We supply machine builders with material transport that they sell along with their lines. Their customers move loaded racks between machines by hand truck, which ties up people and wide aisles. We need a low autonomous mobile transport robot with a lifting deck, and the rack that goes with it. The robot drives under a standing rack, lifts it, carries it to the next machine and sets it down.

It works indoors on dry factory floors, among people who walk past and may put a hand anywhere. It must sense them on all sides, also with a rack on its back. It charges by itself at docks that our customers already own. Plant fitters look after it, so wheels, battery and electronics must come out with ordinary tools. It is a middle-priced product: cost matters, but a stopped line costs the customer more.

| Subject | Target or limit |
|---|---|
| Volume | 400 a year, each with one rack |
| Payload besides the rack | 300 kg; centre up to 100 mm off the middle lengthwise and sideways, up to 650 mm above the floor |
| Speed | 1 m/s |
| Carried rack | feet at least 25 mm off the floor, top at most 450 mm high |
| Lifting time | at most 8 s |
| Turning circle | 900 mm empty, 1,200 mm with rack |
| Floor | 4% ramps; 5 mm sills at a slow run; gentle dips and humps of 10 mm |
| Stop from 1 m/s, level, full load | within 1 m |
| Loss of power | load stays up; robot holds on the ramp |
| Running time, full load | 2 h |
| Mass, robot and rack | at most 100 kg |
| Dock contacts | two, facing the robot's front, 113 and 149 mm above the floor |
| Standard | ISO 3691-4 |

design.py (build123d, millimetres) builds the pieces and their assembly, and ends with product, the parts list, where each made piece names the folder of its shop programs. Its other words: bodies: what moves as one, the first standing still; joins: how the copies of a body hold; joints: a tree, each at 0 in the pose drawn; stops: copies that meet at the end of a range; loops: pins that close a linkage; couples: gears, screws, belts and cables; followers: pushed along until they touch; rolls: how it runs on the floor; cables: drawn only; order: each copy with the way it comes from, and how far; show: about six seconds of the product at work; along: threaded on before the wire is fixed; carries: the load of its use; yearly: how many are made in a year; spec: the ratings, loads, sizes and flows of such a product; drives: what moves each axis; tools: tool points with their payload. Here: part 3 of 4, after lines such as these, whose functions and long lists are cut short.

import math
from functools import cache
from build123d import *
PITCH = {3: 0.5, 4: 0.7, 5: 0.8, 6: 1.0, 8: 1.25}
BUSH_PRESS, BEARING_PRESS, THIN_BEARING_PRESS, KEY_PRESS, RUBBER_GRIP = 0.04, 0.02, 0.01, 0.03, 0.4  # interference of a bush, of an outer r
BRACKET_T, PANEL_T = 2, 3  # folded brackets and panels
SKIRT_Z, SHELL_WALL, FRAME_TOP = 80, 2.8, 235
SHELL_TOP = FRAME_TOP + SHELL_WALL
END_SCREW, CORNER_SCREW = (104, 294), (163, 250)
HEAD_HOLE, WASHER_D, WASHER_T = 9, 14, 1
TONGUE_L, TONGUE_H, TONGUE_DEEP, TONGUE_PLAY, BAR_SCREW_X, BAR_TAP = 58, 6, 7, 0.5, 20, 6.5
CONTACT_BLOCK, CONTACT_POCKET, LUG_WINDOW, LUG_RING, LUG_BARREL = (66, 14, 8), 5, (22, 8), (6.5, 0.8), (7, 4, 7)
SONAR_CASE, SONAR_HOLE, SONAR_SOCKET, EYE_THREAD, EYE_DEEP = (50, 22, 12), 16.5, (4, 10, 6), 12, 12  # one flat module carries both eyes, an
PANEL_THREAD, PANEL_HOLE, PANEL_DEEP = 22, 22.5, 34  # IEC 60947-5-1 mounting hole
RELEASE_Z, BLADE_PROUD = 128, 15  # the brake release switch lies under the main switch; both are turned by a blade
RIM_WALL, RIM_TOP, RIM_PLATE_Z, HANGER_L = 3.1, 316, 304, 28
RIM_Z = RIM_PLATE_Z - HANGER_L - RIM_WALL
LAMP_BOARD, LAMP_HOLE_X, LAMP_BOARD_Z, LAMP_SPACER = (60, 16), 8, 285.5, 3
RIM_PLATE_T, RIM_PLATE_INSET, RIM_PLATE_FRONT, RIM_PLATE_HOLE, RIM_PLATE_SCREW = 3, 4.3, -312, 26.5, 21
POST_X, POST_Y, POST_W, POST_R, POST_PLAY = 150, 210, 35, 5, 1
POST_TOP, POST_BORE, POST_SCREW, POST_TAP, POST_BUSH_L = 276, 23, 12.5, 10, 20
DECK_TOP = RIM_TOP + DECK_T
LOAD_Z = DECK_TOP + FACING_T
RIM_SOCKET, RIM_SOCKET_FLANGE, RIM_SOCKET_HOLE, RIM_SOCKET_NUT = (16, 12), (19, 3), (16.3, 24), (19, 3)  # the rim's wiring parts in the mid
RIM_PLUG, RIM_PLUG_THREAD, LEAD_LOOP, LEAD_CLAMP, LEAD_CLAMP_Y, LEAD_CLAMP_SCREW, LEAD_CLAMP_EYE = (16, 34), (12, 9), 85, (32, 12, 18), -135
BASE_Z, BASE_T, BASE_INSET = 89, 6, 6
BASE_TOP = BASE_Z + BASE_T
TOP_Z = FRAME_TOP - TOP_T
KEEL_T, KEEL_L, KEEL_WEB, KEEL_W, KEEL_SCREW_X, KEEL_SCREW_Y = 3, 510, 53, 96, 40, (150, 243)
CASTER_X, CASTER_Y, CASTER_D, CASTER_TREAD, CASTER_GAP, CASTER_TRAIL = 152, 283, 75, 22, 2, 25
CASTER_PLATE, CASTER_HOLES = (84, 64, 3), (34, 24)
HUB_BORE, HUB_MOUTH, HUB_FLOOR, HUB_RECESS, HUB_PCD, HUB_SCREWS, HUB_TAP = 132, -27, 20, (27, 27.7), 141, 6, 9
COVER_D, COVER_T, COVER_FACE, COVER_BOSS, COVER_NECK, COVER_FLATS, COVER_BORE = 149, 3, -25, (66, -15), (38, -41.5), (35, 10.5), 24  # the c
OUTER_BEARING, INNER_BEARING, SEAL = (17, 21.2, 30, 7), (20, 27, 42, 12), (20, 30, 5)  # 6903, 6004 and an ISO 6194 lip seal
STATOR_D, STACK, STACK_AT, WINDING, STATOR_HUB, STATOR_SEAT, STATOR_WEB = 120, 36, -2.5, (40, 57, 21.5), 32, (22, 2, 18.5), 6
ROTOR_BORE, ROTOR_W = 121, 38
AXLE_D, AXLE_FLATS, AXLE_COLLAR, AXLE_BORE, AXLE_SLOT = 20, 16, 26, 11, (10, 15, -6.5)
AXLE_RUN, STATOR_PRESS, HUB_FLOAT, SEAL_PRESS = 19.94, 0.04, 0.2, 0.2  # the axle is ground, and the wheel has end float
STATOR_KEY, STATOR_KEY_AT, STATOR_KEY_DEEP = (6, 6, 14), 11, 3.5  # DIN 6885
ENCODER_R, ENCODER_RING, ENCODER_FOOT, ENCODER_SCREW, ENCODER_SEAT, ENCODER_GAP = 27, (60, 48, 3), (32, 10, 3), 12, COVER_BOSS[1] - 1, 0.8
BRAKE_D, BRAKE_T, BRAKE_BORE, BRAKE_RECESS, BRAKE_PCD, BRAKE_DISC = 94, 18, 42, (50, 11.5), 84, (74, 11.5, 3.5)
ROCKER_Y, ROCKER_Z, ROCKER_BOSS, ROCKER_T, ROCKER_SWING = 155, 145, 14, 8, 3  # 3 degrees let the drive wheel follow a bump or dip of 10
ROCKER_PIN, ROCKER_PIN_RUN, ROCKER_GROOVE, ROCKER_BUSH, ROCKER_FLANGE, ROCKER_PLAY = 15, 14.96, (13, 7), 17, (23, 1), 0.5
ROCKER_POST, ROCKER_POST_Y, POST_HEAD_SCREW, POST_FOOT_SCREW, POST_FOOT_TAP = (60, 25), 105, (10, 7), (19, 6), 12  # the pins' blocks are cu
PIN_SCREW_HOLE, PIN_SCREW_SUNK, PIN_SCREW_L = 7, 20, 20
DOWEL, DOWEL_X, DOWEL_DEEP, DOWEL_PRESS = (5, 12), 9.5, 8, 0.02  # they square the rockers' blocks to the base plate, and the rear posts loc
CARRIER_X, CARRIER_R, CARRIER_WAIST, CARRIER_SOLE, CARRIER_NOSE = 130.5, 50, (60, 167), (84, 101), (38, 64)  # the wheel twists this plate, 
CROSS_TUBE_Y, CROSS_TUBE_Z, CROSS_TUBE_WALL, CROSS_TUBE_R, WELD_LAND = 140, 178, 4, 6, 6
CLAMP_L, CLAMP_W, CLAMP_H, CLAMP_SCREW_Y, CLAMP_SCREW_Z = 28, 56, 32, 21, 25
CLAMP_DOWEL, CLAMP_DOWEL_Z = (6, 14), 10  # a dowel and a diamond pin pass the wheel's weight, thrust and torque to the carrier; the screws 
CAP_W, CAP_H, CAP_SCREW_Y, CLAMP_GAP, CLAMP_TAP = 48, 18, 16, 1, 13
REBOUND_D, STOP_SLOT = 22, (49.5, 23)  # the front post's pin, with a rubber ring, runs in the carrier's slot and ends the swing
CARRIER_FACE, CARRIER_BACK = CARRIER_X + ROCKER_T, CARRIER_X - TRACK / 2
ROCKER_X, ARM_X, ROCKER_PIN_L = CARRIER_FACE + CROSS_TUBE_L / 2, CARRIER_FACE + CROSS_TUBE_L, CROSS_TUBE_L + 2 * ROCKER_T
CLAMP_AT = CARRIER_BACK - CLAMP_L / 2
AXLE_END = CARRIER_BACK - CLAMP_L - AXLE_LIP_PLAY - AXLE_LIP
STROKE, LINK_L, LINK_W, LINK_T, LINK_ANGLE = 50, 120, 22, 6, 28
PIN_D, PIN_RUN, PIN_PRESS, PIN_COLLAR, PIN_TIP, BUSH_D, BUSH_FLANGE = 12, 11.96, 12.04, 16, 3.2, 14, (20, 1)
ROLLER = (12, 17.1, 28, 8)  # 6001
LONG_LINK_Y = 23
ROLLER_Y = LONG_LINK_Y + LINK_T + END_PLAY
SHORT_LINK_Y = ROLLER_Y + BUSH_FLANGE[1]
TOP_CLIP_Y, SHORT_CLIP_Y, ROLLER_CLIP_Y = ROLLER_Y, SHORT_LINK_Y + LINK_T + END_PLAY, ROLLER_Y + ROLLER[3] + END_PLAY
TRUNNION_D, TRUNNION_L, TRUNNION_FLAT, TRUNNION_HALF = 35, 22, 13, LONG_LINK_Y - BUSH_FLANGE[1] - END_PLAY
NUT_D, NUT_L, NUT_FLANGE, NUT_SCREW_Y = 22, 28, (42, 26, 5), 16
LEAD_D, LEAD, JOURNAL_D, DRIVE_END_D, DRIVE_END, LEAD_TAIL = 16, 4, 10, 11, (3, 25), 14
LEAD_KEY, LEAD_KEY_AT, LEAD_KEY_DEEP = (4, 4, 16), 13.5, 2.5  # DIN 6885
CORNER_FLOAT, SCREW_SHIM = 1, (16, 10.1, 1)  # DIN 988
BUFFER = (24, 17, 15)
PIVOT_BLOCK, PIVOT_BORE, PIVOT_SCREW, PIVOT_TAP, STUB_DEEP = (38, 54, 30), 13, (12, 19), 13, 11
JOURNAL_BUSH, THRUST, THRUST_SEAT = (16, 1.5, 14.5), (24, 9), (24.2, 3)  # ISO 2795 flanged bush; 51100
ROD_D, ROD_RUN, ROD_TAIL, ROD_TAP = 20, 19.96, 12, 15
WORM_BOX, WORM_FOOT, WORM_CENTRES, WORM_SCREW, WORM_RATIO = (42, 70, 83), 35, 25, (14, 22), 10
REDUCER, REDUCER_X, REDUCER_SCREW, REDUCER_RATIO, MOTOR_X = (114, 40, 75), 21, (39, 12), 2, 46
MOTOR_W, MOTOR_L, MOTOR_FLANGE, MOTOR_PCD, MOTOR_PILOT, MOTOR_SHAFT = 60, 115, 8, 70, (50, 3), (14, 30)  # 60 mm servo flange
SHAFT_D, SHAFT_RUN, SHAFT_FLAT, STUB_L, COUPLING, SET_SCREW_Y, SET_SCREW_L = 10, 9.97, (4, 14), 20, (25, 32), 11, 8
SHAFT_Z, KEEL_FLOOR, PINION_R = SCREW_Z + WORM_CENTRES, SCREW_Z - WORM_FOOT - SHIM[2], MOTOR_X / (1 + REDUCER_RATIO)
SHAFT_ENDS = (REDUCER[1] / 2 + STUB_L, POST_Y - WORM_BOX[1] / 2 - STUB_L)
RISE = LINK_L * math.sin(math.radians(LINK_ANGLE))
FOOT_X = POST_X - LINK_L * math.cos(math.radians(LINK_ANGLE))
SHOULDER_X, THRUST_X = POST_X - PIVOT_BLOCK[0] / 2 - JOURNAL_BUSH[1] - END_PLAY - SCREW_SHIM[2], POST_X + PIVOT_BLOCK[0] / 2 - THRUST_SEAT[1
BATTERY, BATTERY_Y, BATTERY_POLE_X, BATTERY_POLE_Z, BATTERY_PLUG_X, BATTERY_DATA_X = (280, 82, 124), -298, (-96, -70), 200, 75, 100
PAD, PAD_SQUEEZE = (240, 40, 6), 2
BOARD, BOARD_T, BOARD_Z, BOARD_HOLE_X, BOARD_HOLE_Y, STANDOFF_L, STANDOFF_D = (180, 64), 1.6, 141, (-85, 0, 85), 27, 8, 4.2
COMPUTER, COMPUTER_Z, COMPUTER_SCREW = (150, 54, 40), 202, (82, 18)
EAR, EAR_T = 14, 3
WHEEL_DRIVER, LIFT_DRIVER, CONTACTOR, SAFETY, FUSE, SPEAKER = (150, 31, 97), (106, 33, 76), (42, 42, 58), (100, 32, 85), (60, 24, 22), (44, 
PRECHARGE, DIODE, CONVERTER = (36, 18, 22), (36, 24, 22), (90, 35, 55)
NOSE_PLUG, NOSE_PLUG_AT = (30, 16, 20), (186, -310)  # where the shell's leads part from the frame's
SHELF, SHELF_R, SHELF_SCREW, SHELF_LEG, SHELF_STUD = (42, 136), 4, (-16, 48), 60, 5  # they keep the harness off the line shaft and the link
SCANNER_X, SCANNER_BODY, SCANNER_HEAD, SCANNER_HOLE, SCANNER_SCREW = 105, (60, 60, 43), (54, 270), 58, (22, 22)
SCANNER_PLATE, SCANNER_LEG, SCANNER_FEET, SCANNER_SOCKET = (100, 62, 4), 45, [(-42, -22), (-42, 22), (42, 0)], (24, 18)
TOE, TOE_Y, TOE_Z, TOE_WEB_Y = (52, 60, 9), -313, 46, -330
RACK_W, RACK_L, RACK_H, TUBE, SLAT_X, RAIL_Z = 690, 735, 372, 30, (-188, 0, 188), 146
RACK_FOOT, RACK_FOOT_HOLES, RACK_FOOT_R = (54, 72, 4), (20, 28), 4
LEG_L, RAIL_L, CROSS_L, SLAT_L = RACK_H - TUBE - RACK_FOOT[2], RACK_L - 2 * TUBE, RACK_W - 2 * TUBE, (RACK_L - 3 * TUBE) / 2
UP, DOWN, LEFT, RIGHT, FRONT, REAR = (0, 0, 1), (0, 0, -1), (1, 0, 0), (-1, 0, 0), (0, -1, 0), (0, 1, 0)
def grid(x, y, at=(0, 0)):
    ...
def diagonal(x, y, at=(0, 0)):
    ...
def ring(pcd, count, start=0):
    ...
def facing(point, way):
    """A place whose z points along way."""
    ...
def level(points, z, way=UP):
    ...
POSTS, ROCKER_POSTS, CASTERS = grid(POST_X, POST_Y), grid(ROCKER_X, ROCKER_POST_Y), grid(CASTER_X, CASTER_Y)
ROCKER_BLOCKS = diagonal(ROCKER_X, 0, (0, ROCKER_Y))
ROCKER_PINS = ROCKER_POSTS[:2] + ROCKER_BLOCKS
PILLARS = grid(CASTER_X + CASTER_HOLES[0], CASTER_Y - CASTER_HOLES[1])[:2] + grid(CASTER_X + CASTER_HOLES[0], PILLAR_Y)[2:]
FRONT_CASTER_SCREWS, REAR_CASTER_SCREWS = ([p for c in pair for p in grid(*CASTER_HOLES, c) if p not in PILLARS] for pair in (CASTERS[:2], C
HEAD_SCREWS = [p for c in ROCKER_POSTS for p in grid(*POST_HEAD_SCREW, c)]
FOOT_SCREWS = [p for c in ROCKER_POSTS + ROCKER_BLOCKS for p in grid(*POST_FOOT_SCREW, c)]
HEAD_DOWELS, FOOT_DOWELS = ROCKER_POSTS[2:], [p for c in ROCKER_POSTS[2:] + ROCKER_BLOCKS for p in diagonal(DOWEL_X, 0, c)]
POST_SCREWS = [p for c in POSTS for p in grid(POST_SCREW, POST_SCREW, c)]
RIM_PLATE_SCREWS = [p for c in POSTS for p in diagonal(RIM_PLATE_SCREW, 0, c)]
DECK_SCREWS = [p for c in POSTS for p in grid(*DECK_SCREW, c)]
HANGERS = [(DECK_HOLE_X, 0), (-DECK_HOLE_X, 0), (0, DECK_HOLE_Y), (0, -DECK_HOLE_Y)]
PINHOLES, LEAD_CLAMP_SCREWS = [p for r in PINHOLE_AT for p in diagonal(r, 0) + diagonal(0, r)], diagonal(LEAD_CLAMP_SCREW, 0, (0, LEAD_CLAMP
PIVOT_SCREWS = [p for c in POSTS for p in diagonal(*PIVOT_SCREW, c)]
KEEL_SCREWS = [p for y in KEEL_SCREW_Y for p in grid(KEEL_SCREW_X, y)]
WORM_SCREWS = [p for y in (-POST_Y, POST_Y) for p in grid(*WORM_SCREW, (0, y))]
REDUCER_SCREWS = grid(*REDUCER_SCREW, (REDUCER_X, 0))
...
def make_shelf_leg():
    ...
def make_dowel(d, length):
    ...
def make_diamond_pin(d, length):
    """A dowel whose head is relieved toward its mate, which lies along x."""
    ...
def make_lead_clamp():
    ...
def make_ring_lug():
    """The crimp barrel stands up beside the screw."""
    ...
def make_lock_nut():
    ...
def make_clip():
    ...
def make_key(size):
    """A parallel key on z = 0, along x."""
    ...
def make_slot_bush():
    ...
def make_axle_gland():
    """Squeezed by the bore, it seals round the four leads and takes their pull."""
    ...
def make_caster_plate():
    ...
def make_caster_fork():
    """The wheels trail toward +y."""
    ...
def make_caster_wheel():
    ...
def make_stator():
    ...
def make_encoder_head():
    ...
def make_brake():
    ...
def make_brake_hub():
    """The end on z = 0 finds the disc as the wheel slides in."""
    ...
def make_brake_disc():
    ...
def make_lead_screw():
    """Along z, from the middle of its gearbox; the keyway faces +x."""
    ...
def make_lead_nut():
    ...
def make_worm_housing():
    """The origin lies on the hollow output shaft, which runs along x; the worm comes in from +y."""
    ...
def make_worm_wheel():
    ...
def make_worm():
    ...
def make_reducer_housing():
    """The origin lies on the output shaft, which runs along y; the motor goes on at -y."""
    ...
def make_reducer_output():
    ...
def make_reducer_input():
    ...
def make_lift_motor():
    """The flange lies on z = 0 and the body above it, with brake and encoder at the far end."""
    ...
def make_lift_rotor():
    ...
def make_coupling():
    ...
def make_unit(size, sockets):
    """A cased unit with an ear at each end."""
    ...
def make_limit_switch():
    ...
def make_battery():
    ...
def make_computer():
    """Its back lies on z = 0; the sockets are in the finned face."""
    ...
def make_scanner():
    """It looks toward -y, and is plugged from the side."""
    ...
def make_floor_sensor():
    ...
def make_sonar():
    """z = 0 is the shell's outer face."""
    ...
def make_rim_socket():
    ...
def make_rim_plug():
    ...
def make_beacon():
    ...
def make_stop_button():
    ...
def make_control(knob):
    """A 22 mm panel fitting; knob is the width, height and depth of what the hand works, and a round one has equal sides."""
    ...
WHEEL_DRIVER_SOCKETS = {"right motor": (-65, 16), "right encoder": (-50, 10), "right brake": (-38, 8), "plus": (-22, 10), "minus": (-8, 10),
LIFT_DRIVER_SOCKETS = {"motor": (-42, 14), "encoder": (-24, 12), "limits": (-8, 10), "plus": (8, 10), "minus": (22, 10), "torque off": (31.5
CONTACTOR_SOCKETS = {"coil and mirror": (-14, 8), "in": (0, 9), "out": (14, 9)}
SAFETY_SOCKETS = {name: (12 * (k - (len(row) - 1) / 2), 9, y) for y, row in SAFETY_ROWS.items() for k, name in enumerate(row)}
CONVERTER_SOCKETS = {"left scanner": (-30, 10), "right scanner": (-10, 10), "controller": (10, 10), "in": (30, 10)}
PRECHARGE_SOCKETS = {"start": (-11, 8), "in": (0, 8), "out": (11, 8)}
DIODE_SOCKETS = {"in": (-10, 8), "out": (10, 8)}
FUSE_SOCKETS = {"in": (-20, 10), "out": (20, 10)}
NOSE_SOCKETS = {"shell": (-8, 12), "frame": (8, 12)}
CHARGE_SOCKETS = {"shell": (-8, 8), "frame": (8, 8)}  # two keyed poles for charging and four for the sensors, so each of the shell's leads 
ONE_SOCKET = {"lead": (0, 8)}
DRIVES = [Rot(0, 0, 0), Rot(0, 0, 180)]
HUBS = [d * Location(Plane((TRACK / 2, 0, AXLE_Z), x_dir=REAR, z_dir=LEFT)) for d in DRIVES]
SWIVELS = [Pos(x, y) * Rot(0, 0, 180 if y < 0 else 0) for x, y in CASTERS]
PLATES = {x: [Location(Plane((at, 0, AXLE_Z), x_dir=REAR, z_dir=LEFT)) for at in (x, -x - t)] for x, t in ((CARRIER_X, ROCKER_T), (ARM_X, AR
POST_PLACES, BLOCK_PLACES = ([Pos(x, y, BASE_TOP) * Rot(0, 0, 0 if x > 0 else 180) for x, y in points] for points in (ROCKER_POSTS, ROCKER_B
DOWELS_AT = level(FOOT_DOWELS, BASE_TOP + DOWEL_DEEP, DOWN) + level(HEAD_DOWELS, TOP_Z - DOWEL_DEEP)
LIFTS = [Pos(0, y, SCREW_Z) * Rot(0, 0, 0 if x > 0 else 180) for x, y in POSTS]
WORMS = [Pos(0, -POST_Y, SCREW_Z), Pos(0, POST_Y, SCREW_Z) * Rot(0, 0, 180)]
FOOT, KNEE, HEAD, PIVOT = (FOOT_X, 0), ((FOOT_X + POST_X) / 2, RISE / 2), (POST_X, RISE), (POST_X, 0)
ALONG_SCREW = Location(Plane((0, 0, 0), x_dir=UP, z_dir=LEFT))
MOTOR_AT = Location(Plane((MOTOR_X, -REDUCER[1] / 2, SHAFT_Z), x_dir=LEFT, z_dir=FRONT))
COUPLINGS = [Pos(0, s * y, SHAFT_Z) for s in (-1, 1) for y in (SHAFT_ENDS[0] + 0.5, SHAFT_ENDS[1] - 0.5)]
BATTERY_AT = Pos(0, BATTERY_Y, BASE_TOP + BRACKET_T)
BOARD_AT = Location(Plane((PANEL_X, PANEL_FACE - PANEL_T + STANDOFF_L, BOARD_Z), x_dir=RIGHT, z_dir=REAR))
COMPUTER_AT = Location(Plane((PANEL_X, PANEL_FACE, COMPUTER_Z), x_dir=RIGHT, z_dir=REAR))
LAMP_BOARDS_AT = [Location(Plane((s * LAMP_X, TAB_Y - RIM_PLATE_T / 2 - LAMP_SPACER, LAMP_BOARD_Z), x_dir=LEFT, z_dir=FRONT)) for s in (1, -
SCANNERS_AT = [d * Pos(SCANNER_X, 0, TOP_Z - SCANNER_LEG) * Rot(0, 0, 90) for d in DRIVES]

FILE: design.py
BLOCK_BACK, LAMP_BACK, NUT_BACK = SHELL_WALL + 0.35, RIM_WALL + 0.35, 0.07  # flat faces against a bowed wall
LUGS_AT = [bar * Pos(0, 0, -TONGUE_DEEP) * Rot(180, 0, 0) for bar in BARS_AT]
RACK_Z, LEGS = RACK_H - TUBE / 2, grid((RACK_W - TUBE) / 2, (RACK_L - TUBE) / 2)


def on_hubs(*places):
    return [hub * place for hub in HUBS for place in places]


def inward(z, points=((0, 0),)):
    """Places on the hubs whose z points to the middle of the robot."""
    return on_hubs(*[Pos(x, y, z) * Rot(0, 180, 0) for x, y in points])


def on_lifts(*places):
    return [lift * place for lift in LIFTS for place in places]


def across(pin, y, toward=(0, 0), sides=(1, -1)):
    """Places on a linkage's pin, y to each side, with z outward and x toward another pin."""
    way = (toward[0] - pin[0], 0, toward[1] - pin[1])
    return [Location(Plane((pin[0], s * y, pin[1]), x_dir=way, z_dir=(0, s, 0))) for s in sides]


def clips(pin, y):
    """A pin's two clips, which go on from above."""
    return on_lifts(*across(pin, y, (pin[0], pin[1] - 1)))


# Screws: standard and places. Each goes in with medium-strength thread locker; those on ABS get a nylon patch instead.
SCREWS = {
    "Caster screw": ("ISO7380 M5x8", level(FRONT_CASTER_SCREWS + REAR_CASTER_SCREWS, BASE_Z - CASTER_PLATE[2], DOWN)),
    "Pillar foot screw": ("ISO7380 M5x16", level(PILLARS[:2], BASE_Z - CASTER_PLATE[2], DOWN) + level(PILLARS[2:], BASE_Z, DOWN)),
    "Pillar head screw": ("ISO10642 M5x16", level(PILLARS, FRAME_TOP)),
    "Rocker post foot screw": ("ISO4762 M6x16", level(FOOT_SCREWS, BASE_Z, DOWN)),
    "Rocker post head screw": ("ISO7380 M4x12", level(HEAD_SCREWS, FRAME_TOP)),
    "Rocker pin screw": (f"ISO4026 M6x{PIN_SCREW_L}", level(ROCKER_PINS, ROCKER_Z - ROCKER_GROOVE[0] / 2 - PIN_SCREW_L, DOWN)),
    "Axle block screw": ("ISO4762 M6x35", inward(CARRIER_BACK - CLAMP_L, CLAMP_HOLES)),
    "Axle cap screw": ("ISO4762 M6x30", on_hubs(*[facing((x, -CLAMP_GAP / 2 - CAP_H, CLAMP_AT), FRONT) for x in CAP_HOLES])),
    "Brake screw": ("ISO4762 M4x16", inward(CARRIER_BACK, BRAKE_HOLES)),
    "Mudguard screw": ("ISO7380 M4x8", on_hubs(*level(GUARD_HOLES, CARRIER_BACK + ROCKER_T + BRACKET_T))),
    "Hub screw": ("ISO7380 M4x10", inward(HUB_MOUTH - COVER_T, HUB_HOLES)),
    "Encoder screw": ("ISO4762 M3x8", inward(STATOR_SEAT[1] - ENCODER_FOOT[2], diagonal(ENCODER_SCREW, 0, (0, ENCODER_R)))),
    "Pivot screw": ("ISO4762 M6x16", level(PIVOT_SCREWS, BASE_Z, DOWN)),
    "Nut screw": ("ISO4762 M4x30", on_lifts(*[Pos(FOOT_X + TRUNNION_L / 2, s * NUT_SCREW_Y) * ALONG_SCREW for s in (1, -1)])),
    "Keel screw": ("ISO7380 M5x8", level(KEEL_SCREWS, BASE_Z - KEEL_T, DOWN)),
    "Worm gearbox screw": ("ISO7380 M5x12", level(WORM_SCREWS, KEEL_FLOOR - KEEL_T, DOWN)),
    "Reducer screw": ("ISO7380 M5x12", level(REDUCER_SCREWS, BASE_Z, DOWN)),
    "Motor screw": ("ISO4762 M4x16", [MOTOR_AT * at for at in level(ring(MOTOR_PCD, 4, 45), MOTOR_FLANGE)]),
    "Set screw": (f"ISO4026 M4x{SET_SCREW_L}", [c * at for c in COUPLINGS for at in level(diagonal(0, SET_SCREW_Y), SHAFT_FLAT[0] + SET_SCREW_L)]),
    "Unit screw": ("ISO7380 M4x8", level(UNIT_SCREWS, BASE_TOP + EAR_T)),
    "Limit screw": ("ISO7380 M3x8", level(LIMIT_SCREWS, BASE_TOP + EAR_T)),
    "Strap screw": ("ISO7380 M4x8", level(STRAP_SCREWS, BASE_TOP + 2 * BRACKET_T)),
    "Bracket screw": ("ISO7380 M4x8", level(PANEL_SCREWS + CONTROL_SCREWS, BASE_TOP + PANEL_T)),
    "Shelf screw": ("ISO7380 M4x8", level(SHELF_LEGS, BASE_TOP + SHELF_LEG + BRACKET_T)),
    "Toe screw": ("ISO7380 M4x6", level(TOE_SCREWS, BASE_Z - BRACKET_T, DOWN)),
    "Floor sensor screw": ("ISO7380 M3x6", level(TOE_SENSOR_SCREWS, TOE_Z + TOE[2] + BRACKET_T)),
    "Board screw": ("ISO7380 M3x6", [BOARD_AT * at for at in level(BOARD_HOLES, BOARD_T)]),
    "Computer screw": ("ISO7380 M3x6", [COMPUTER_AT * at for at in level(grid(*COMPUTER_SCREW), EAR_T)]),
    "Post screw": ("ISO7380 M4x12", level(POST_SCREWS, TOP_Z, DOWN)),
    "Scanner screw": ("ISO7380 M4x10", [scanner * at for scanner in SCANNERS_AT for at in level(grid(*SCANNER_SCREW) + SCANNER_FEET, -SCANNER_PLATE[2], DOWN)]),
    "Scanner leg screw": ("ISO10642 M4x12", level(SCANNER_LEGS, FRAME_TOP)),
    "Shell end screw": ("ISO7380 M4x8", level(grid(*END_SCREW), SHELL_TOP + WASHER_T)),
    "Shell corner screw": ("ISO7380 M4x8", level(grid(*CORNER_SCREW), SHELL_TOP)),
    "Bar screw": ("ISO7380 M3x10", [bar * at for bar in BARS_AT for at in level(BAR_HOLES, -BLOCK_BACK - CONTACT_BLOCK[2], DOWN)]),
    "Lug screw": ("ISO7380 M3x6", [at * Pos(0, 0, LUG_RING[1]) for at in LUGS_AT]),
    "Hanger screw": ("ISO7380 M4x10", level(HANGERS, RIM_PLATE_Z + RIM_PLATE_T) + level(HANGERS, RIM_Z, DOWN)),
    "Lead clamp screw": ("ISO7380 M4x10", level(LEAD_CLAMP_SCREWS, RIM_PLATE_Z + RIM_PLATE_T)),
    "Lamp screw": ("ISO7380 M3x8", [board * at for board in LAMP_BOARDS_AT for at in level(diagonal(LAMP_HOLE_X, 0), BOARD_T)]),
    "Rim plate screw": ("ISO7380 M4x10", level(RIM_PLATE_SCREWS, RIM_PLATE_Z, DOWN)),
    "Rod screw": ("ISO7380 M8x20", level(POSTS, RIM_TOP)),
    "Deck screw": ("ISO10642 M5x12", level(DECK_SCREWS, DECK_TOP)),
}


def put(piece, places):
    return [at * piece for at in places]


def screws(name):
    return put(make_screw(SCREWS[name][0]), SCREWS[name][1])


if __name__ == "__main__":
    link_bush = make_sleeve(BUSH_D + BUSH_PRESS, PIN_D, LINK_T, BUSH_FLANGE)
    clip = make_clip()
    assembly = Compound(children=[
        Location() * make_shell(),  # Shell-1
        Location() * make_rim(),  # Rim-1
        Pos(0, 0, RIM_TOP) * make_deck(),  # Deck-1
        Pos(0, 0, DECK_TOP) * make_deck_facing(),  # Deck facing-1
        Location() * make_rim_plate(),  # Rim plate-1
        Pos(0, LEAD_CLAMP_Y, RIM_PLATE_Z) * make_lead_clamp(),  # Lead clamp-1
        *put(make_hex(7, 4, HANGER_L), level(HANGERS, RIM_PLATE_Z - HANGER_L)),  # Hanger
        *put(make_lamp_window(), [at * Pos(0, 0, -LAMP_BACK) for at in LAMPS_AT]),  # Lamp window
        *put(make_lamp_board(), LAMP_BOARDS_AT),  # Lamp board
        *put(make_sleeve(6, 3.2, LAMP_SPACER), [board * at for board in LAMP_BOARDS_AT for at in level(diagonal(LAMP_HOLE_X, 0), -LAMP_SPACER)]),  # Lamp spacer
        STOP_AT * make_stop_button(),  # Stop button-1
        Location() * make_control_panel(),  # Control panel-1
        CONTROLS_AT[0] * make_control((8, 26, BLADE_PROUD)),  # Main switch-1
        CONTROLS_AT[1] * make_control((18, 18, 4)),  # Reset button-1
        CONTROLS_AT[2] * make_control((22, 22, 6)),  # Charging socket-1
        CONTROLS_AT[3] * make_control((8, 22, BLADE_PROUD)),  # Brake release-1
        *put(make_hex(26, PANEL_THREAD, 4), [at * Pos(0, 0, -wall - 4) for at, wall in [(STOP_AT, RIM_WALL + NUT_BACK), *[(c, PANEL_T) for c in CONTROLS_AT]]]),  # Panel nut
        SONAR_AT * make_sonar(),  # Sonar-1
        BEACON_AT * make_beacon(),  # Dock receiver-1
        BEACON_AT * Pos(0, 0, -SHELL_WALL - NUT_BACK / 2 - 4) * make_hex(17, EYE_THREAD, 4),  # Sensor nut-1
        *put(make_charging_bar(), BARS_AT),  # Charging bar
        *put(make_contact_block(), [at * Pos(0, 0, -BLOCK_BACK) for at in BARS_AT]),  # Contact block
        *put(make_ring_lug(), LUGS_AT),  # Ring lug
        *put(make_sleeve(WASHER_D, 4.3, WASHER_T), level(grid(*END_SCREW), SHELL_TOP)),  # Shell washer
        Pos(0, 0, FRAME_TOP) * make_rim_socket(),  # Rim socket-1
        Pos(0, 0, TOP_Z - RIM_SOCKET_NUT[1]) * make_hex(RIM_SOCKET_NUT[0], RIM_SOCKET[0], RIM_SOCKET_NUT[1]),  # Socket nut-1
        Pos(0, 0, FRAME_TOP + RIM_SOCKET_FLANGE[1]) * make_rim_plug(),  # Rim plug-1
        Pos(*HARNESS_AT, BASE_Z) * make_sleeve(AXLE_BORE + RUBBER_GRIP, AXLE_BORE - 4 * CABLE_BUSH_WALL, CABLE_BUSH_L, CABLE_BUSH_LIP),  # Cable bush-1
        *put(make_axle_gland(), on_hubs(Pos(0, 0, AXLE_END))),  # Axle gland
        *put(make_slot_bush(), on_hubs(Pos(AXLE_COLLAR / 2, 0, AXLE_SLOT[2]) * ALONG_SCREW)),  # Slot bush
        Pos(0, 0, BASE_Z) * make_base_plate(),  # Base plate-1
        Pos(0, 0, TOP_Z) * make_top_plate(),  # Top plate-1
        Location() * make_keel(),  # Keel-1
        *put(make_shim(), [Pos(0, y, KEEL_FLOOR) for y in (-POST_Y, POST_Y)]),  # Shim
        *put(make_pillar(), level(PILLARS, BASE_TOP)),  # Pillar
        *put(make_post(), level(POSTS, FRAME_TOP)),  # Post
        *put(make_sleeve(POST_BORE + BUSH_PRESS, ROD_D, POST_BUSH_L), [Pos(x, y, z) for x, y in POSTS for z in (FRAME_TOP, POST_TOP - POST_BUSH_L)]),  # Post bush
        *put(make_caster_plate(), [Pos(p) for p in CASTERS]),  # Caster plate
        *put(make_caster_fork(), SWIVELS),  # Caster fork
        *put(make_caster_wheel(), [at * facing((s * (CASTER_GAP + CASTER_TREAD) / 2, CASTER_TRAIL, CASTER_D / 2), LEFT) for at in SWIVELS for s in (1, -1)]),  # Caster wheel
        *put(make_hub(), HUBS),  # Hub
        *put(make_tyre(), HUBS),  # Tyre
        *put(make_hub_cover(), HUBS),  # Hub cover
        *put(make_axle(), HUBS),  # Axle
        *put(make_stator(), HUBS),  # Wheel stator
        *put(make_sleeve(HUB_BORE - 0.06, ROTOR_BORE, ROTOR_W), on_hubs(Pos(0, 0, STACK_AT - ROTOR_W / 2))),  # Wheel rotor
        *put(make_key(STATOR_KEY), on_hubs(Pos(STATOR_SEAT[0] / 2 - STATOR_KEY_DEEP, 0, STATOR_KEY_AT) * ALONG_SCREW)),  # Stator key
        *put(make_inner_ring(OUTER_BEARING), on_hubs(Pos(0, 0, HUB_FLOOR))),  # Hub bearing inner ring
        *put(make_outer_ring(OUTER_BEARING), on_hubs(Pos(0, 0, HUB_FLOOR))),  # Hub bearing outer ring
        *put(make_inner_ring(INNER_BEARING), inward(COVER_BOSS[1])),  # Cover bearing inner ring
        *put(make_outer_ring(INNER_BEARING), inward(COVER_BOSS[1])),  # Cover bearing outer ring
        *put(make_sleeve(SEAL[1] + SEAL_PRESS, AXLE_RUN, SEAL[2]), on_hubs(Pos(0, 0, COVER_NECK[1]))),  # Lip seal
        *put(make_sleeve(*ENCODER_RING), on_hubs(Pos(0, 0, ENCODER_SEAT))),  # Encoder ring
        *put(make_encoder_head(), on_hubs(Pos(0, ENCODER_R, STATOR_SEAT[1]))),  # Encoder head
        *put(make_brake(), on_hubs(Pos(0, 0, CARRIER_BACK + ROCKER_T))),  # Brake
        *put(make_brake_disc(), on_hubs(Pos(0, 0, CARRIER_BACK + ROCKER_T + BRAKE_DISC[1]))),  # Brake disc
        *put(make_brake_hub(), on_hubs(Pos(0, 0, COVER_NECK[1]))),  # Brake hub
        *put(make_carrier(), PLATES[CARRIER_X]),  # Carrier
        *put(make_rocker_arm(), PLATES[ARM_X]),  # Rocker arm
        *put(make_rocker_tube(), [Pos(x, CROSS_TUBE_Y, CROSS_TUBE_Z) for x, _ in ROCKER_BLOCKS]),  # Rocker tube
        *put(make_caster_seat(), [Pos(*p, BASE_Z) * d for p, d in zip(CASTERS[2:], DRIVES)]),  # Caster seat
        *put(make_axle_block(), on_hubs(Pos(0, 0, CLAMP_AT))),  # Axle block
        *put(make_dowel(*CLAMP_DOWEL), on_hubs(Pos(*CLAMP_DOWELS[0], CARRIER_BACK - DOWEL_DEEP))),  # Axle dowel
        *put(make_diamond_pin(*CLAMP_DOWEL), on_hubs(Pos(*CLAMP_DOWELS[1], CARRIER_BACK - DOWEL_DEEP))),  # Axle diamond pin
        *put(make_axle_cap(), on_hubs(Pos(0, 0, CLAMP_AT))),  # Axle cap
        *put(make_mudguard(), DRIVES),  # Mudguard
        *put(make_sleeve(ROCKER_BUSH + BUSH_PRESS, ROCKER_PIN, ROCKER_T, ROCKER_FLANGE), [facing((s * x, ROCKER_Y, ROCKER_Z), (s * way, 0, 0)) for s in (1, -1) for x, way in ((CARRIER_FACE, -1), (ARM_X, 1))]),  # Rocker bush
        *put(make_rocker_post(), POST_PLACES),  # Rocker post
        *put(make_rocker_block(), BLOCK_PLACES),  # Rocker block
        *put(make_rocker_pin(), [facing((x, y, ROCKER_Z), LEFT) for x, y in ROCKER_PINS]),  # Rocker pin
        *put(make_dowel(*DOWEL), DOWELS_AT[0::2]),  # Dowel
        *put(make_diamond_pin(*DOWEL), DOWELS_AT[1::2]),  # Diamond pin
        *put(make_sleeve(REBOUND_D, ROCKER_PIN - RUBBER_GRIP, ROCKER_T), [facing((s * CARRIER_X, -ROCKER_POST_Y, ROCKER_Z), (s, 0, 0)) for s in (1, -1)]),  # Rebound ring
        MOTOR_AT * make_lift_motor(),  # Lift motor-1
        MOTOR_AT * make_lift_rotor(),  # Lift rotor-1
        Pos(0, 0, SHAFT_Z) * make_reducer_housing(),  # Reducer housing-1
        MOTOR_AT * Pos(0, 0, -REDUCER[1] / 2) * make_reducer_input(),  # Reducer pinion-1
        Pos(0, 0, SHAFT_Z) * make_reducer_output(),  # Reducer output-1
        *put(make_coupling(), COUPLINGS),  # Coupling
        *put(make_drive_shaft(), [Pos(0, s * sum(SHAFT_ENDS) / 2, SHAFT_Z) for s in (-1, 1)]),  # Drive shaft
        *put(make_worm_housing(), WORMS),  # Worm housing
        *put(make_worm(), [at * Pos(0, 0, WORM_CENTRES) for at in WORMS]),  # Worm
        *put(make_worm_wheel(), WORMS),  # Worm wheel
        *put(make_lead_screw(), on_lifts(ALONG_SCREW)[0::2]),  # Right-hand screw
        *put(make_lead_screw(), on_lifts(ALONG_SCREW)[1::2]),  # Left-hand screw
        *put(make_lead_nut(), on_lifts(Pos(FOOT_X - TRUNNION_L / 2) * ALONG_SCREW)[0::2]),  # Right-hand nut
        *put(make_lead_nut(), on_lifts(Pos(FOOT_X - TRUNNION_L / 2) * ALONG_SCREW)[1::2]),  # Left-hand nut
        *put(make_key(LEAD_KEY), on_lifts(Pos(LEAD_KEY_AT, 0, DRIVE_END_D / 2 - LEAD_KEY_DEEP))),  # Screw key
        *put(make_sleeve(*SCREW_SHIM), on_lifts(Pos(SHOULDER_X) * ALONG_SCREW)),  # Screw shim
        *put(make_sleeve(PIVOT_BORE + BUSH_PRESS, JOURNAL_D + 0.02, JOURNAL_BUSH[2], JOURNAL_BUSH[:2]), on_lifts(Pos(POST_X - PIVOT_BLOCK[0] / 2) * ALONG_SCREW)),  # Journal bush
        *put(make_sleeve(*BUFFER), on_lifts(Pos(POST_X - PIVOT_BLOCK[0] / 2 - BUFFER[2]) * ALONG_SCREW)),  # Lift buffer
        *put(make_sleeve(THRUST[0], JOURNAL_D + 1, THRUST[1] - 2.5), on_lifts(Pos(THRUST_X) * ALONG_SCREW)),  # Thrust bearing seat
        *put(make_sleeve(THRUST[0], JOURNAL_D, 2.5), on_lifts(Pos(THRUST_X + THRUST[1] - 2.5) * ALONG_SCREW)),  # Thrust bearing washer
        *put(make_lock_nut(), on_lifts(Pos(THRUST_X + THRUST[1]) * ALONG_SCREW)),  # Lock nut
        *put(make_pivot_block(), on_lifts(Pos(POST_X))),  # Pivot block
        *put(make_pivot_stub(), on_lifts(*across(PIVOT, 0))),  # Pivot stub
        *put(make_trunnion_block(), on_lifts(*across(FOOT, 0, PIVOT, [1]))),  # Trunnion block
        *put(make_inner_ring(ROLLER), on_lifts(*across(FOOT, ROLLER_Y))),  # Roller inner ring
        *put(make_outer_ring(ROLLER), on_lifts(*across(FOOT, ROLLER_Y))),  # Roller outer ring
        *put(make_long_link(), on_lifts(*across(FOOT, LONG_LINK_Y, HEAD))),  # Long link
        *put(make_short_link(), on_lifts(*across(PIVOT, SHORT_LINK_Y, KNEE))),  # Short link
        *put(link_bush, on_lifts(*across(FOOT, LONG_LINK_Y), *across(HEAD, LONG_LINK_Y))),  # Long link bush
        *put(link_bush, on_lifts(*across(PIVOT, SHORT_LINK_Y), *across(KNEE, SHORT_LINK_Y))),  # Short link bush
        *put(make_middle_pin(), on_lifts(*across(KNEE, 0, sides=[1]))),  # Middle pin
        *put(make_top_pin(), on_lifts(*across(HEAD, 0, sides=[1]))),  # Top pin
        *put(clip, clips(FOOT, ROLLER_CLIP_Y)),  # Roller clip
        *put(clip, clips(KNEE, SHORT_CLIP_Y)),  # Middle clip
        *put(clip, clips(PIVOT, SHORT_CLIP_Y)),  # Stub clip
        *put(clip, clips(HEAD, TOP_CLIP_Y)),  # Top clip
        *put(make_lift_rod(), on_lifts(Pos(POST_X, 0, RISE - ROD_TAIL))),  # Lift rod
        *put(make_rod_flange(), [Pos(x, y, RIM_TOP) for x, y in POSTS]),  # Rod flange
        *put(make_limit_switch(), LIMITS_AT),  # Limit switch
        Pos(0, BATTERY_Y, BASE_TOP) * make_battery_tray(),  # Battery tray-1
        BATTERY_AT * make_battery(),  # Battery-1
        BATTERY_AT * Pos(0, 0, BATTERY[2] - PAD_SQUEEZE) * make_battery_pad(),  # Battery pad-1
        BATTERY_AT * make_battery_strap(),  # Battery strap-1

        WHEEL_DRIVER_AT * make_unit(WHEEL_DRIVER, WHEEL_DRIVER_SOCKETS.values()),  # Wheel driver-1
        LIFT_DRIVER_AT * make_unit(LIFT_DRIVER, LIFT_DRIVER_SOCKETS.values()),  # Lift driver-1
        CONTACTOR_AT * make_unit(CONTACTOR, CONTACTOR_SOCKETS.values()),  # Contactor-1
        SAFETY_AT * make_unit(SAFETY, SAFETY_SOCKETS.values()),  # Safety controller-1
        CONVERTER_AT * make_unit(CONVERTER, CONVERTER_SOCKETS.values()),  # Converter-1
        PRECHARGE_AT * make_unit(PRECHARGE, PRECHARGE_SOCKETS.values()),  # Precharge module-1
        DIODE_AT * make_unit(DIODE, DIODE_SOCKETS.values()),  # Charge diode-1
        FUSE_AT * make_unit(FUSE, FUSE_SOCKETS.values()),  # Main fuse-1
        SPEAKER_AT * make_unit(SPEAKER, ONE_SOCKET.values()),  # Speaker-1
        NOSE_PLUGS_AT[0] * make_unit(NOSE_PLUG, CHARGE_SOCKETS.values()),  # Charge plug-1
        NOSE_PLUGS_AT[1] * make_unit(NOSE_PLUG, NOSE_SOCKETS.values()),  # Nose plug-1
        *put(make_shelf(), SHELVES_AT),  # Harness shelf
        *put(make_shelf_leg(), level(SHELF_LEGS, BASE_TOP)),  # Shelf leg
        Location() * make_board_bracket(),  # Board bracket-1
        *put(make_sleeve(STANDOFF_D, 3, STANDOFF_L), [BOARD_AT * at for at in level(BOARD_HOLES, -STANDOFF_L)]),  # Board standoff
        BOARD_AT * make_control_board(),  # Control board-1
        COMPUTER_AT * make_computer(),  # Computer-1
        *put(make_scanner(), SCANNERS_AT),  # Scanner
        *put(make_scanner_plate(), SCANNERS_AT),  # Scanner plate
        *put(make_hex(7, 4, SCANNER_LEG), level(SCANNER_LEGS, TOP_Z - SCANNER_LEG)),  # Scanner leg
        Location() * make_toe_bracket(),  # Toe bracket-1
        Pos(0, TOE_Y, TOE_Z) * make_floor_sensor(),  # Floor sensor-1
        *put(make_rack_end(), [Rot(0, 0, a) * Pos(0, (TUBE - RACK_L) / 2, RACK_Z) for a in (0, 180)]),  # Rack end
        *put(make_rack_side(), [Rot(0, 0, a) * Pos(0, (TUBE - RACK_W) / 2, RACK_Z) for a in (90, 270)]),  # Rack side
        Pos(0, 0, RACK_Z) * make_rack_cross_bar(),  # Rack cross bar-1
        *put(make_rack_slat(), [Pos(x, s * (SLAT_L + TUBE) / 2, RACK_Z) * Rot(0, 0, 90) for s in (-1, 1) for x in SLAT_X]),  # Rack slat
        *put(make_rack_leg(), [Pos(x, y, RACK_FOOT[2] + LEG_L / 2) * Rot(0, 90, 0) for x, y in LEGS]),  # Rack leg
        *put(make_rack_rail(), [Pos(x, 0, RAIL_Z) * Rot(0, 0, 90) for x, _ in LEGS[:2]]),  # Rack rail
        *put(make_rack_foot(), [Pos(p) for p in LEGS]),  # Rack foot
        *screws("Caster screw"),  # Caster screw
        *screws("Pillar foot screw"),  # Pillar foot screw
        *screws("Pillar head screw"),  # Pillar head screw
        *screws("Rocker post foot screw"),  # Rocker post foot screw
        *screws("Rocker post head screw"),  # Rocker post head screw
        *screws("Rocker pin screw"),  # Rocker pin screw
        *screws("Axle block screw"),  # Axle block screw
        *screws("Axle cap screw"),  # Axle cap screw
        *screws("Brake screw"),  # Brake screw
        *screws("Mudguard screw"),  # Mudguard screw
        *screws("Hub screw"),  # Hub screw
        *screws("Encoder screw"),  # Encoder screw
        *screws("Pivot screw"),  # Pivot screw
        *screws("Nut screw"),  # Nut screw
        *screws("Keel screw"),  # Keel screw
        *screws("Worm gearbox screw"),  # Worm gearbox screw
        *screws("Reducer screw"),  # Reducer screw
        *screws("Motor screw"),  # Motor screw
        *screws("Set screw"),  # Set screw
        *screws("Unit screw"),  # Unit screw
        *screws("Limit screw"),  # Limit screw
        *screws("Strap screw"),  # Strap screw
        *screws("Bracket screw"),  # Bracket screw
        *screws("Shelf screw"),  # Shelf screw
        *screws("Toe screw"),  # Toe screw
        *screws("Floor sensor screw"),  # Floor sensor screw
        *screws("Board screw"),  # Board screw
        *screws("Computer screw"),  # Computer screw
        *screws("Post screw"),  # Post screw
        *screws("Scanner screw"),  # Scanner screw
        *screws("Scanner leg screw"),  # Scanner leg screw
        *screws("Shell end screw"),  # Shell end screw
        *screws("Shell corner screw"),  # Shell corner screw
        *screws("Bar screw"),  # Bar screw
        *screws("Lug screw"),  # Lug screw
        *screws("Hanger screw"),  # Hanger screw
        *screws("Lead clamp screw"),  # Lead clamp screw
        *screws("Lamp screw"),  # Lamp screw
        *screws("Rim plate screw"),  # Rim plate screw
        *screws("Rod screw"),  # Rod screw
        *screws("Deck screw"),  # Deck screw
    ])


def copies(name, *numbers):
    return [f"{name}-{n}" for n in numbers]


def every(name, count=None):
    return copies(name, *range(1, 1 + (count or len(SCREWS[name][1]))))


def share(k, counts):
    """The copies that belong to the k-th of several like assemblies, which each have counts[name] of a piece."""
    return [f"{name}-{k * n + i + 1}" for name, n in counts.items() for i in range(n)]


def spot(place, x=0, y=0, z=0):
    return [round(v, 3) for v in (place * Pos(x, y, z)).position]


def thread(d, start, end, male=False, pitch=None):
    return {"male": male, "d": d, "pitch": pitch or PITCH[d], "from": list(start), "to": list(end)}


def tapped(d, points, z0, z1):
    return [thread(d, (x, y, z0), (x, y, z1)) for x, y in points]


def made(folder, material, finish, **more):
    return {"folder": folder, "material": material, "finish": finish, **more}


def bought(name, finish, grams=None, material=None, **more):
    return {"bought": name, "finish": finish, **({"grams": grams} if grams else {}), **({"material": material} if material else {}), **more}


def barrel(d, deep):
    return [thread(d, (0, 0, 0), (0, 0, -deep), True, 1)]


ALUMINIUM, SHEET_ALUMINIUM, PLATE, SHEET, BRIGHT, TUBE_STEEL = "aluminium 6061-T6", "aluminium 5052-H32", "structural steel S355", "steel DC01", "steel C45", "mild steel S235"
WHITE, BLACK, FRAME_PAINT, RACK_PAINT, ZINC = "#f2f3f5 plastic", "#1d1e20 plastic", "#3a3d42 paint", "#454749 paint", "zinc steel"
CASTER = "twin-wheel swivel caster 75 mm, 300 kg, steel fork, polyurethane treads, double ball swivel and sealed wheel bearings"
WHEEL_MOTOR = "frameless outer-rotor brushless motor 132 x 36, 24 V 250 W, 12 Nm rated, 30 Nm and 22 A peak"
ENCODER = "magnetic ring encoder, two independent channels of 4096 counts and three Hall tracks, 5 V"
BRAKE = "thin spring-applied brake 94 mm with splined disc, 15 Nm, 24 V 15 W"
LIFT_MOTOR = "servo motor 60 mm, 24 V 200 W, 3000 rpm, 0.64 Nm, with brake and encoder"
FIRST_REDUCER = "spur gearbox 2:1 with double output shaft"
WORM_REDUCER = "worm gearbox size 025, 10:1, 12 Nm, hollow keyed output"
LEAD_SCREW = "lead screw Tr16x4 {} with machined ends and bronze flange nut"
LEAD_THREAD = [thread(JOURNAL_D, (0, 0, THRUST_X + THRUST[1] - 3), (0, 0, THRUST_X + THRUST[1] + LEAD_TAIL), True, 1.5)]

PIECES = {
    "Shell": made("shell", "ABS", WHITE),
    "Rim": made("rim", "ABS", WHITE),
    "Deck": made("deck", ALUMINIUM, "#2f3442 paint"),
    "Deck facing": made("deck_facing", "rubber NBR", "#2f3442 plastic"),
    "Rim plate": made("rim_plate", SHEET_ALUMINIUM, "aluminium"),
    "Lamp window": made("lamp_window", "acrylic", "#dff3ff plastic"),
    "Lamp board": made("lamp_board", "FR4", "green plastic"),
    "Control board": made("control_board", "FR4", "green plastic"),
    "Charging bar": made("charging_bar", "brass C360", "nickel"),
    "Contact block": made("contact_block", "acetal (POM)", BLACK),
    "Base plate": made("base_plate", PLATE, FRAME_PAINT),
    "Top plate": made("top_plate", PLATE, FRAME_PAINT),
    "Keel": made("keel", TUBE_STEEL, FRAME_PAINT),
    "Shim": made("shim", SHEET, ZINC),
    "Pillar": made("pillar", ALUMINIUM, "aluminium"),
    "Post": made("post", ALUMINIUM, "#f2f3f5 paint"),
    "Hub": made("hub", ALUMINIUM, "#232426 paint"),
    "Hub cover": made("hub_cover", ALUMINIUM, "#232426 paint"),
    "Tyre": made("tyre", "rubber NR", "black rubber"),
    "Axle": made("axle", BRIGHT, "blackened steel"),
    "Carrier": made("carrier", PLATE, FRAME_PAINT),
    "Rocker arm": made("rocker_arm", PLATE, FRAME_PAINT),
    "Rocker tube": made("rocker_tube", PLATE, FRAME_PAINT),
    "Caster seat": made("caster_seat", PLATE, FRAME_PAINT),
    "Axle block": made("axle_block", ALUMINIUM, "aluminium"),
    "Axle cap": made("axle_cap", BRIGHT, "blackened steel"),
    "Mudguard": made("mudguard", SHEET, ZINC),
    "Rocker post": made("rocker_post", ALUMINIUM, "aluminium"),
    "Rocker block": made("rocker_block", ALUMINIUM, "aluminium"),
    "Rocker pin": made("rocker_pin", BRIGHT, "blackened steel"),
    "Drive shaft": made("drive_shaft", BRIGHT, "blackened steel"),
    "Pivot block": made("pivot_block", ALUMINIUM, "aluminium"),
    "Pivot stub": made("pivot_stub", BRIGHT, "blackened steel"),
    "Trunnion block": made("trunnion_block", BRIGHT, "blackened steel"),
    "Long link": made("long_link", PLATE, ZINC),
    "Short link": made("short_link", PLATE, ZINC),
    "Middle pin": made("middle_pin", BRIGHT, "blackened steel"),
    "Top pin": made("top_pin", BRIGHT, "blackened steel"),
    "Lift rod": made("lift_rod", BRIGHT, "chrome"),
    "Rod flange": made("rod_flange", "free-cutting steel 11SMnPb30", "blackened steel"),
    "Battery tray": made("battery_tray", SHEET, ZINC),
    "Battery strap": made("battery_strap", SHEET, ZINC),
    "Battery pad": made("battery_pad", "foam", "black rubber"),
    "Board bracket": made("board_bracket", SHEET, ZINC),
    "Control panel": made("control_panel", SHEET, "#1d1e20 paint"),
    "Harness shelf": made("harness_shelf", SHEET, ZINC),
    "Scanner plate": made("scanner_plate", ALUMINIUM, "aluminium"),
    "Toe bracket": made("toe_bracket", PLATE, "#1d1e20 paint"),
    **{f"Rack {name}": made("rack_" + name.replace(" ", "_"), TUBE_STEEL, RACK_PAINT) for name in ("end", "side", "cross bar", "slat", "leg", "rail", "foot")},
    "Hanger": bought("hex spacer M4x28, female both ends", "brass", material="brass C360", threads=tapped(4, [(0, 0)], 0, HANGER_L)),
    "Scanner leg": bought("hex spacer M4x45, female both ends", "brass", material="brass C360", threads=tapped(4, [(0, 0)], 0, SCANNER_LEG)),
    "Shelf leg": bought("hex spacer M4x60, male and female", "steel", material="free-cutting steel 11SMnPb30", threads=[thread(4, (0, 0, 0), (0, 0, -SHELF_STUD), True), *tapped(4, [(0, 0)], SHELF_LEG, SHELF_LEG - 10)]),
    "Ring lug": bought("crimp ring terminal 2.5 mm2 for M3, bent 90 degrees", "nickel", material="copper"),
    "Lamp spacer": bought("nylon spacer 3.2 x 6 x 3", WHITE, material="PA6"),
    "Board standoff": {"bought": "STANDOFF M3x8"},
    "Stop button": bought("emergency stop switch 22 mm, twist to release, 2 NC, 24 V 3 A", "#d4701c plastic", 45, threads=barrel(PANEL_THREAD, PANEL_DEEP)),
    "Main switch": bought("rotary battery switch 22 mm, 48 V 50 A", BLACK, 70, threads=barrel(PANEL_THREAD, PANEL_DEEP)),
    "Reset button": bought("push button switch 22 mm, 1 NO, 24 V 3 A", "#2b62c4 plastic", 30, threads=barrel(PANEL_THREAD, PANEL_DEEP)),
    "Charging socket": bought("keyed panel socket 22 mm with cap, 2 poles and an opening pilot contact, 30 V 10 A", BLACK, 30, threads=barrel(PANEL_THREAD, PANEL_DEEP)),
    "Brake release": bought("rotary breaker switch 22 mm, 24 V 3 A, with an opening auxiliary contact", "#e8c21c plastic", 45, threads=barrel(PANEL_THREAD, PANEL_DEEP)),
    "Panel nut": bought("panel nut M22x1", ZINC, 5, threads=[thread(PANEL_THREAD, (0, 0, 0), (0, 0, 4), pitch=1)]),
    "Sonar": bought("ultrasonic sensor module with two 16 mm eyes, RS-485, 12 V 40 mA", "#e4e6e8 plastic", 20),
    "Dock receiver": bought("infrared docking sensor, M12 x 12 panel housing with rear lead, 12 V 10 mA", "#aeb8c8 plastic", 10, threads=barrel(EYE_THREAD, EYE_DEEP)),
    "Sensor nut": bought("sensor nut M12x1", ZINC, 4, threads=[thread(EYE_THREAD, (0, 0, 0), (0, 0, 4), pitch=1)]),
    "Shell washer": bought("wide washer 4.3 x 14 x 1", "blackened steel", material=SHEET),
    "Cable bush": bought("push-in cable bush 9 x 11", "black rubber", material="rubber"),
    "Axle gland": bought("cable sealing insert for an 11 mm bore, 4 x 3 mm", "black rubber", material="rubber NBR"),
    "Slot bush": bought("oval cable bush 10 x 15", "black rubber", material="rubber"),
    "Rim socket": bought("keyed M12 panel socket, 8 poles, 30 V 2 A, M16 x 1.5 neck", "nickel", 20, threads=[thread(RIM_SOCKET[0], (0, 0, 0), (0, 0, -RIM_SOCKET[1]), True, 1.5), thread(RIM_PLUG_THREAD[0], (0, 0, RIM_SOCKET_FLANGE[1]), (0, 0, RIM_SOCKET_FLANGE[1] + RIM_PLUG_THREAD[1]), True, 1)]),
    "Socket nut": bought("panel nut M16x1.5", "nickel", 3, threads=[thread(RIM_SOCKET[0], (0, 0, 0), (0, 0, RIM_SOCKET_NUT[1]), pitch=1.5)]),
    "Rim plug": bought("keyed M12 plug, 8 poles, 30 V 2 A", BLACK, 15, threads=[thread(RIM_PLUG_THREAD[0], (0, 0, 0), (0, 0, RIM_PLUG_THREAD[1] + 2), pitch=1)]),
    "Lead clamp": bought("cable clamp 9 mm with two M4 inserts", BLACK, 8, threads=tapped(4, diagonal(LEAD_CLAMP_SCREW, 0), 0, -POST_TAP)),
    "Dowel": {"bought": "ISO2338 5x12"},
    "Axle dowel": {"bought": "ISO2338 6x14"},
    **{name: bought(f"straight diamond locating pin {d} x {length}, hardened, shank ground to m6", "steel", material="bearing steel 100Cr6") for name, (d, length) in {"Diamond pin": DOWEL, "Axle diamond pin": CLAMP_DOWEL}.items()},
    **{name: bought(f"steel-backed PTFE plain bearing {size}", "bronze", material=SHEET) for name, size in {  # ISO 3547
        "Post bush": "20 x 23 x 20", "Rocker bush": "15 x 17 x 9, flanged", "Long link bush": "12 x 14 x 7, flanged", "Short link bush": "12 x 14 x 7, flanged"}.items()},
    "Journal bush": bought("sintered bronze flanged bush 10 x 13 x 16", "bronze", material="sintered bronze"),
    "Caster plate": bought(CASTER, ZINC, 260),
    "Caster fork": bought(CASTER, "#26272a paint", 380),
    "Caster wheel": bought(CASTER, "#2c2d2f plastic", 130),
    "Wheel stator": bought(WHEEL_MOTOR, "copper", 2000, threads=tapped(3, diagonal(ENCODER_SCREW, 0, (0, ENCODER_R)), STATOR_SEAT[1], STATOR_SEAT[1] + STATOR_WEB)),
    "Wheel rotor": bought(WHEEL_MOTOR, "steel", 630),
    "Stator key": bought("parallel key DIN 6885 A 6x6x14", "steel", material=BRIGHT),
    "Screw shim": bought("shim ring DIN 988 10 x 16 x 1", "steel", material=SHEET),
    "Screw key": bought("parallel key DIN 6885 A 4x4x16", "steel", material=BRIGHT),
    **{f"{name} {race} ring": {"bought": f"BEARING {size}"} for name, size in {"Hub bearing": 6903, "Cover bearing": 6004, "Roller": 6001}.items() for race in ("inner", "outer")},
    "Lip seal": bought("radial shaft seal 20 x 30 x 5", "black rubber", material="rubber NBR"),
    "Encoder ring": bought(ENCODER, "#55585c plastic", 15),
    "Encoder head": bought(ENCODER, "green plastic", 6),
    "Brake": bought(BRAKE, "blackened steel", 620, threads=tapped(4, BRAKE_HOLES, 0, 10)),
    "Brake disc": bought(BRAKE, "#8a6a45 plastic", 40),
    "Brake hub": bought("splined steel hub of the 94 mm brake, DIN 5480 48 x 2, finish-bored 38 H7 with two flats", "blackened steel", material=BRIGHT),
    "Rebound ring": bought("rubber buffer ring 15 x 22 x 8", "black rubber", material="rubber"),
    "Lift buffer": bought("polyurethane spring sleeve 17 x 24 x 15, 90 Shore A", "#c8742c plastic", material="rubber"),
    "Lift motor": bought(LIFT_MOTOR, "#232426 paint", 1150),
    "Lift rotor": bought(LIFT_MOTOR, "steel", 300),
    "Reducer housing": bought(FIRST_REDUCER, "#9aa0a6 paint", 650, threads=tapped(5, REDUCER_SCREWS, BASE_TOP - SHAFT_Z, BASE_TOP - SHAFT_Z + 9)
                              + [thread(4, (MOTOR_X + x, -REDUCER[1] / 2, z), (MOTOR_X + x, 11 - REDUCER[1] / 2, z)) for x, z in ring(MOTOR_PCD, 4, 45)]),
    "Reducer pinion": bought(FIRST_REDUCER, "steel", 70),
    "Reducer output": bought(FIRST_REDUCER, "steel", 300),
    "Worm housing": bought(WORM_REDUCER, "#3f6fae paint", 480, threads=tapped(5, grid(*WORM_SCREW), -WORM_FOOT, 10 - WORM_FOOT)),
    "Worm": bought(WORM_REDUCER, "steel", 70),
    "Worm wheel": bought(WORM_REDUCER, "bronze", 150),
    "Coupling": bought("stainless beam coupling 10 x 25 x 32, 4 Nm, for set screws", "steel", 85, threads=tapped(4, diagonal(0, SET_SCREW_Y), COUPLING[0] / 2, SHAFT_D / 2)),
    **{f"{hand} screw": bought(LEAD_SCREW.format(hand.lower()), "steel", 180, threads=LEAD_THREAD) for hand in ("Right-hand", "Left-hand")},
    **{f"{hand} nut": bought(LEAD_SCREW.format(hand.lower()), "bronze", 100, threads=tapped(4, diagonal(0, NUT_SCREW_Y), 0, -NUT_FLANGE[2])) for hand in ("Right-hand", "Left-hand")},
    "Thrust bearing seat": bought("thrust ball bearing 51100", "steel", 13),
    "Thrust bearing washer": bought("thrust ball bearing 51100", "steel", 7),
    "Lock nut": {"bought": "ISO7040 M10"},
    **{f"{name} clip": {"bought": "DIN6799 9"} for name in ("Roller", "Middle", "Stub", "Top")},
    "Limit switch": bought("inductive limit switch with slotted ears, 4 mm, 24 V 10 mA", "#e0a020 plastic", 25),
    "Battery": bought("LiFePO4 battery pack 25.6 V 25 Ah, 60 A, with BMS protection, thermistor, charge counter on CAN and a switched and fused charge port", "#2b62c4 plastic", 6000),
    "Wheel driver": bought("dual brushless servo driver 24 V, 2 x 30 A peak, CAN, with two-channel safe torque off and diode-decoupled brake outputs", "#232426 paint", 480),
    "Lift driver": bought("servo driver 24 V, 30 A peak, CAN, with two-channel safe torque off, brake output and limit inputs", "#232426 paint", 300),
    "Contactor": bought("DC contactor 100 A, 24 V coil, with mirror contact", BLACK, 220),
    "Precharge module": bought("precharge module 24 V, relay and 10 ohm resistor", BLACK, 35),
    "Charge diode": bought("ideal diode module 40 V 15 A", BLACK, 40),
    "Safety controller": bought("programmable safety controller 24 V, PL d, with speed monitor for two encoders, 12 safe inputs, 12 safe outputs, feedback loop and CAN", "#e8c21c plastic", 380),
    "Converter": bought("DC/DC converter module, 18 to 36 V in, regulated 24 V 2 A out, common minus, short-circuit proof", "#7d838a paint", 260),
    "Main fuse": bought("MIDI fuse 40 A 58 V in its holder", BLACK, 45),
    "Speaker": bought("boxed speaker 8 ohm 3 W", BLACK, 45),
    "Charge plug": bought("keyed latching bulkhead connector, 2 poles, 15 A", BLACK, 20),
    "Nose plug": bought("latching bulkhead connector, 4 poles, 15 A", BLACK, 20),
    "Computer": bought("fanless computer 12 V 15 W with Wi-Fi radio", "#7d838a paint", 450),
    "Scanner": bought("safety laser scanner 270 degrees, 25 m, 24 V 4 W, two OSSD outputs, eight field sets on three inputs, and Ethernet", BLACK, 250, threads=tapped(4, grid(*SCANNER_SCREW), 0, 8)),
    "Floor sensor": bought("time-of-flight floor sensor 12 V 50 mA", BLACK, 35, threads=tapped(3, [(x, y - TOE_Y) for x, y in TOE_SENSOR_SCREWS], TOE[2], TOE[2] - 6)),
    **{name: {"bought": standard} for name, (standard, _) in SCREWS.items()},
}
for name in ("Shell end screw", "Rod screw", "Floor sensor screw", "Hub screw", "Caster screw"):
    PIECES[name]["finish"] = "blackened steel"
for name in ("Deck screw", "Rocker post head screw", "Shell corner screw"):
    PIECES[name]["finish"] = ZINC

RACK = [c for name, n in {"end": 2, "side": 2, "cross bar": 1, "slat": 6, "leg": 4, "rail": 2, "foot": 4}.items() for c in every(f"Rack {name}", n)]
BODIES = {
    "frame": ["Base plate-1"],
    "deck": ["Deck-1", "Deck facing-1", *every("Rod flange", 4), *every("Lift rod", 4), *every("Top pin", 4), *every("Top clip", 8), *every("Rod screw"), *every("Deck screw"),
             "Rim-1", "Rim plate-1", *every("Rim plate screw"), *every("Hanger", 4), *every("Hanger screw"), "Lead clamp-1", *every("Lead clamp screw"),
             "Stop button-1", "Panel nut-1", *every("Lamp window", 2), *every("Lamp board", 2), *every("Lamp spacer", 4), *every("Lamp screw")],
    "line shaft": ["Reducer output-1", *every("Worm", 2), *every("Drive shaft", 2), *every("Coupling", 4), *every("Set screw")],
    "lift rotor": ["Lift rotor-1", "Reducer pinion-1"],
    "rack": RACK,
}
JOINTS = [
    {"name": "lift", "type": "slide", "on": "frame", "moves": "deck", "at": [0, 0, DECK_TOP], "axis": UP, "range": [0, STROKE]},  # the lead screws lock themselves, and the motor has a brake
    {"name": "line shaft", "type": "hinge", "on": "frame", "moves": "line shaft", "at": [0, 0, SHAFT_Z], "axis": REAR},
    {"name": "lift rotor", "type": "hinge", "on": "frame", "moves": "lift rotor", "at": [MOTOR_X, 0, SHAFT_Z], "axis": REAR},
    {"name": "rack", "type": "slide", "on": "frame", "moves": "rack", "at": [0, 0, RACK_Z], "axis": UP, "range": [0, LOAD_Z + STROKE - RACK_H + TUBE], "loose": True},
]
JOINS, LOOPS, STOPS, COUPLES = [], [], [], []
REAR_CASTER_SCREW = len(FRONT_CASTER_SCREWS) + 1
PIN_PAIR, AXLE_PIN_PAIR = {"Dowel": 1, "Diamond pin": 1}, {"Axle dowel": 1, "Axle diamond pin": 1}  # a keyed punch sets each diamond pin with its lands square to the line of the pair
HEAD_PINS = share(len(FOOT_DOWELS) // 2, PIN_PAIR)


def hinge(name, on, at, axis, **more):
    JOINTS.append({"name": name, "type": "hinge", "on": on, "moves": name, "at": at, "axis": axis, **more})


def join(how, piece, others):
    JOINS.extend([other, piece, how] for other in others)
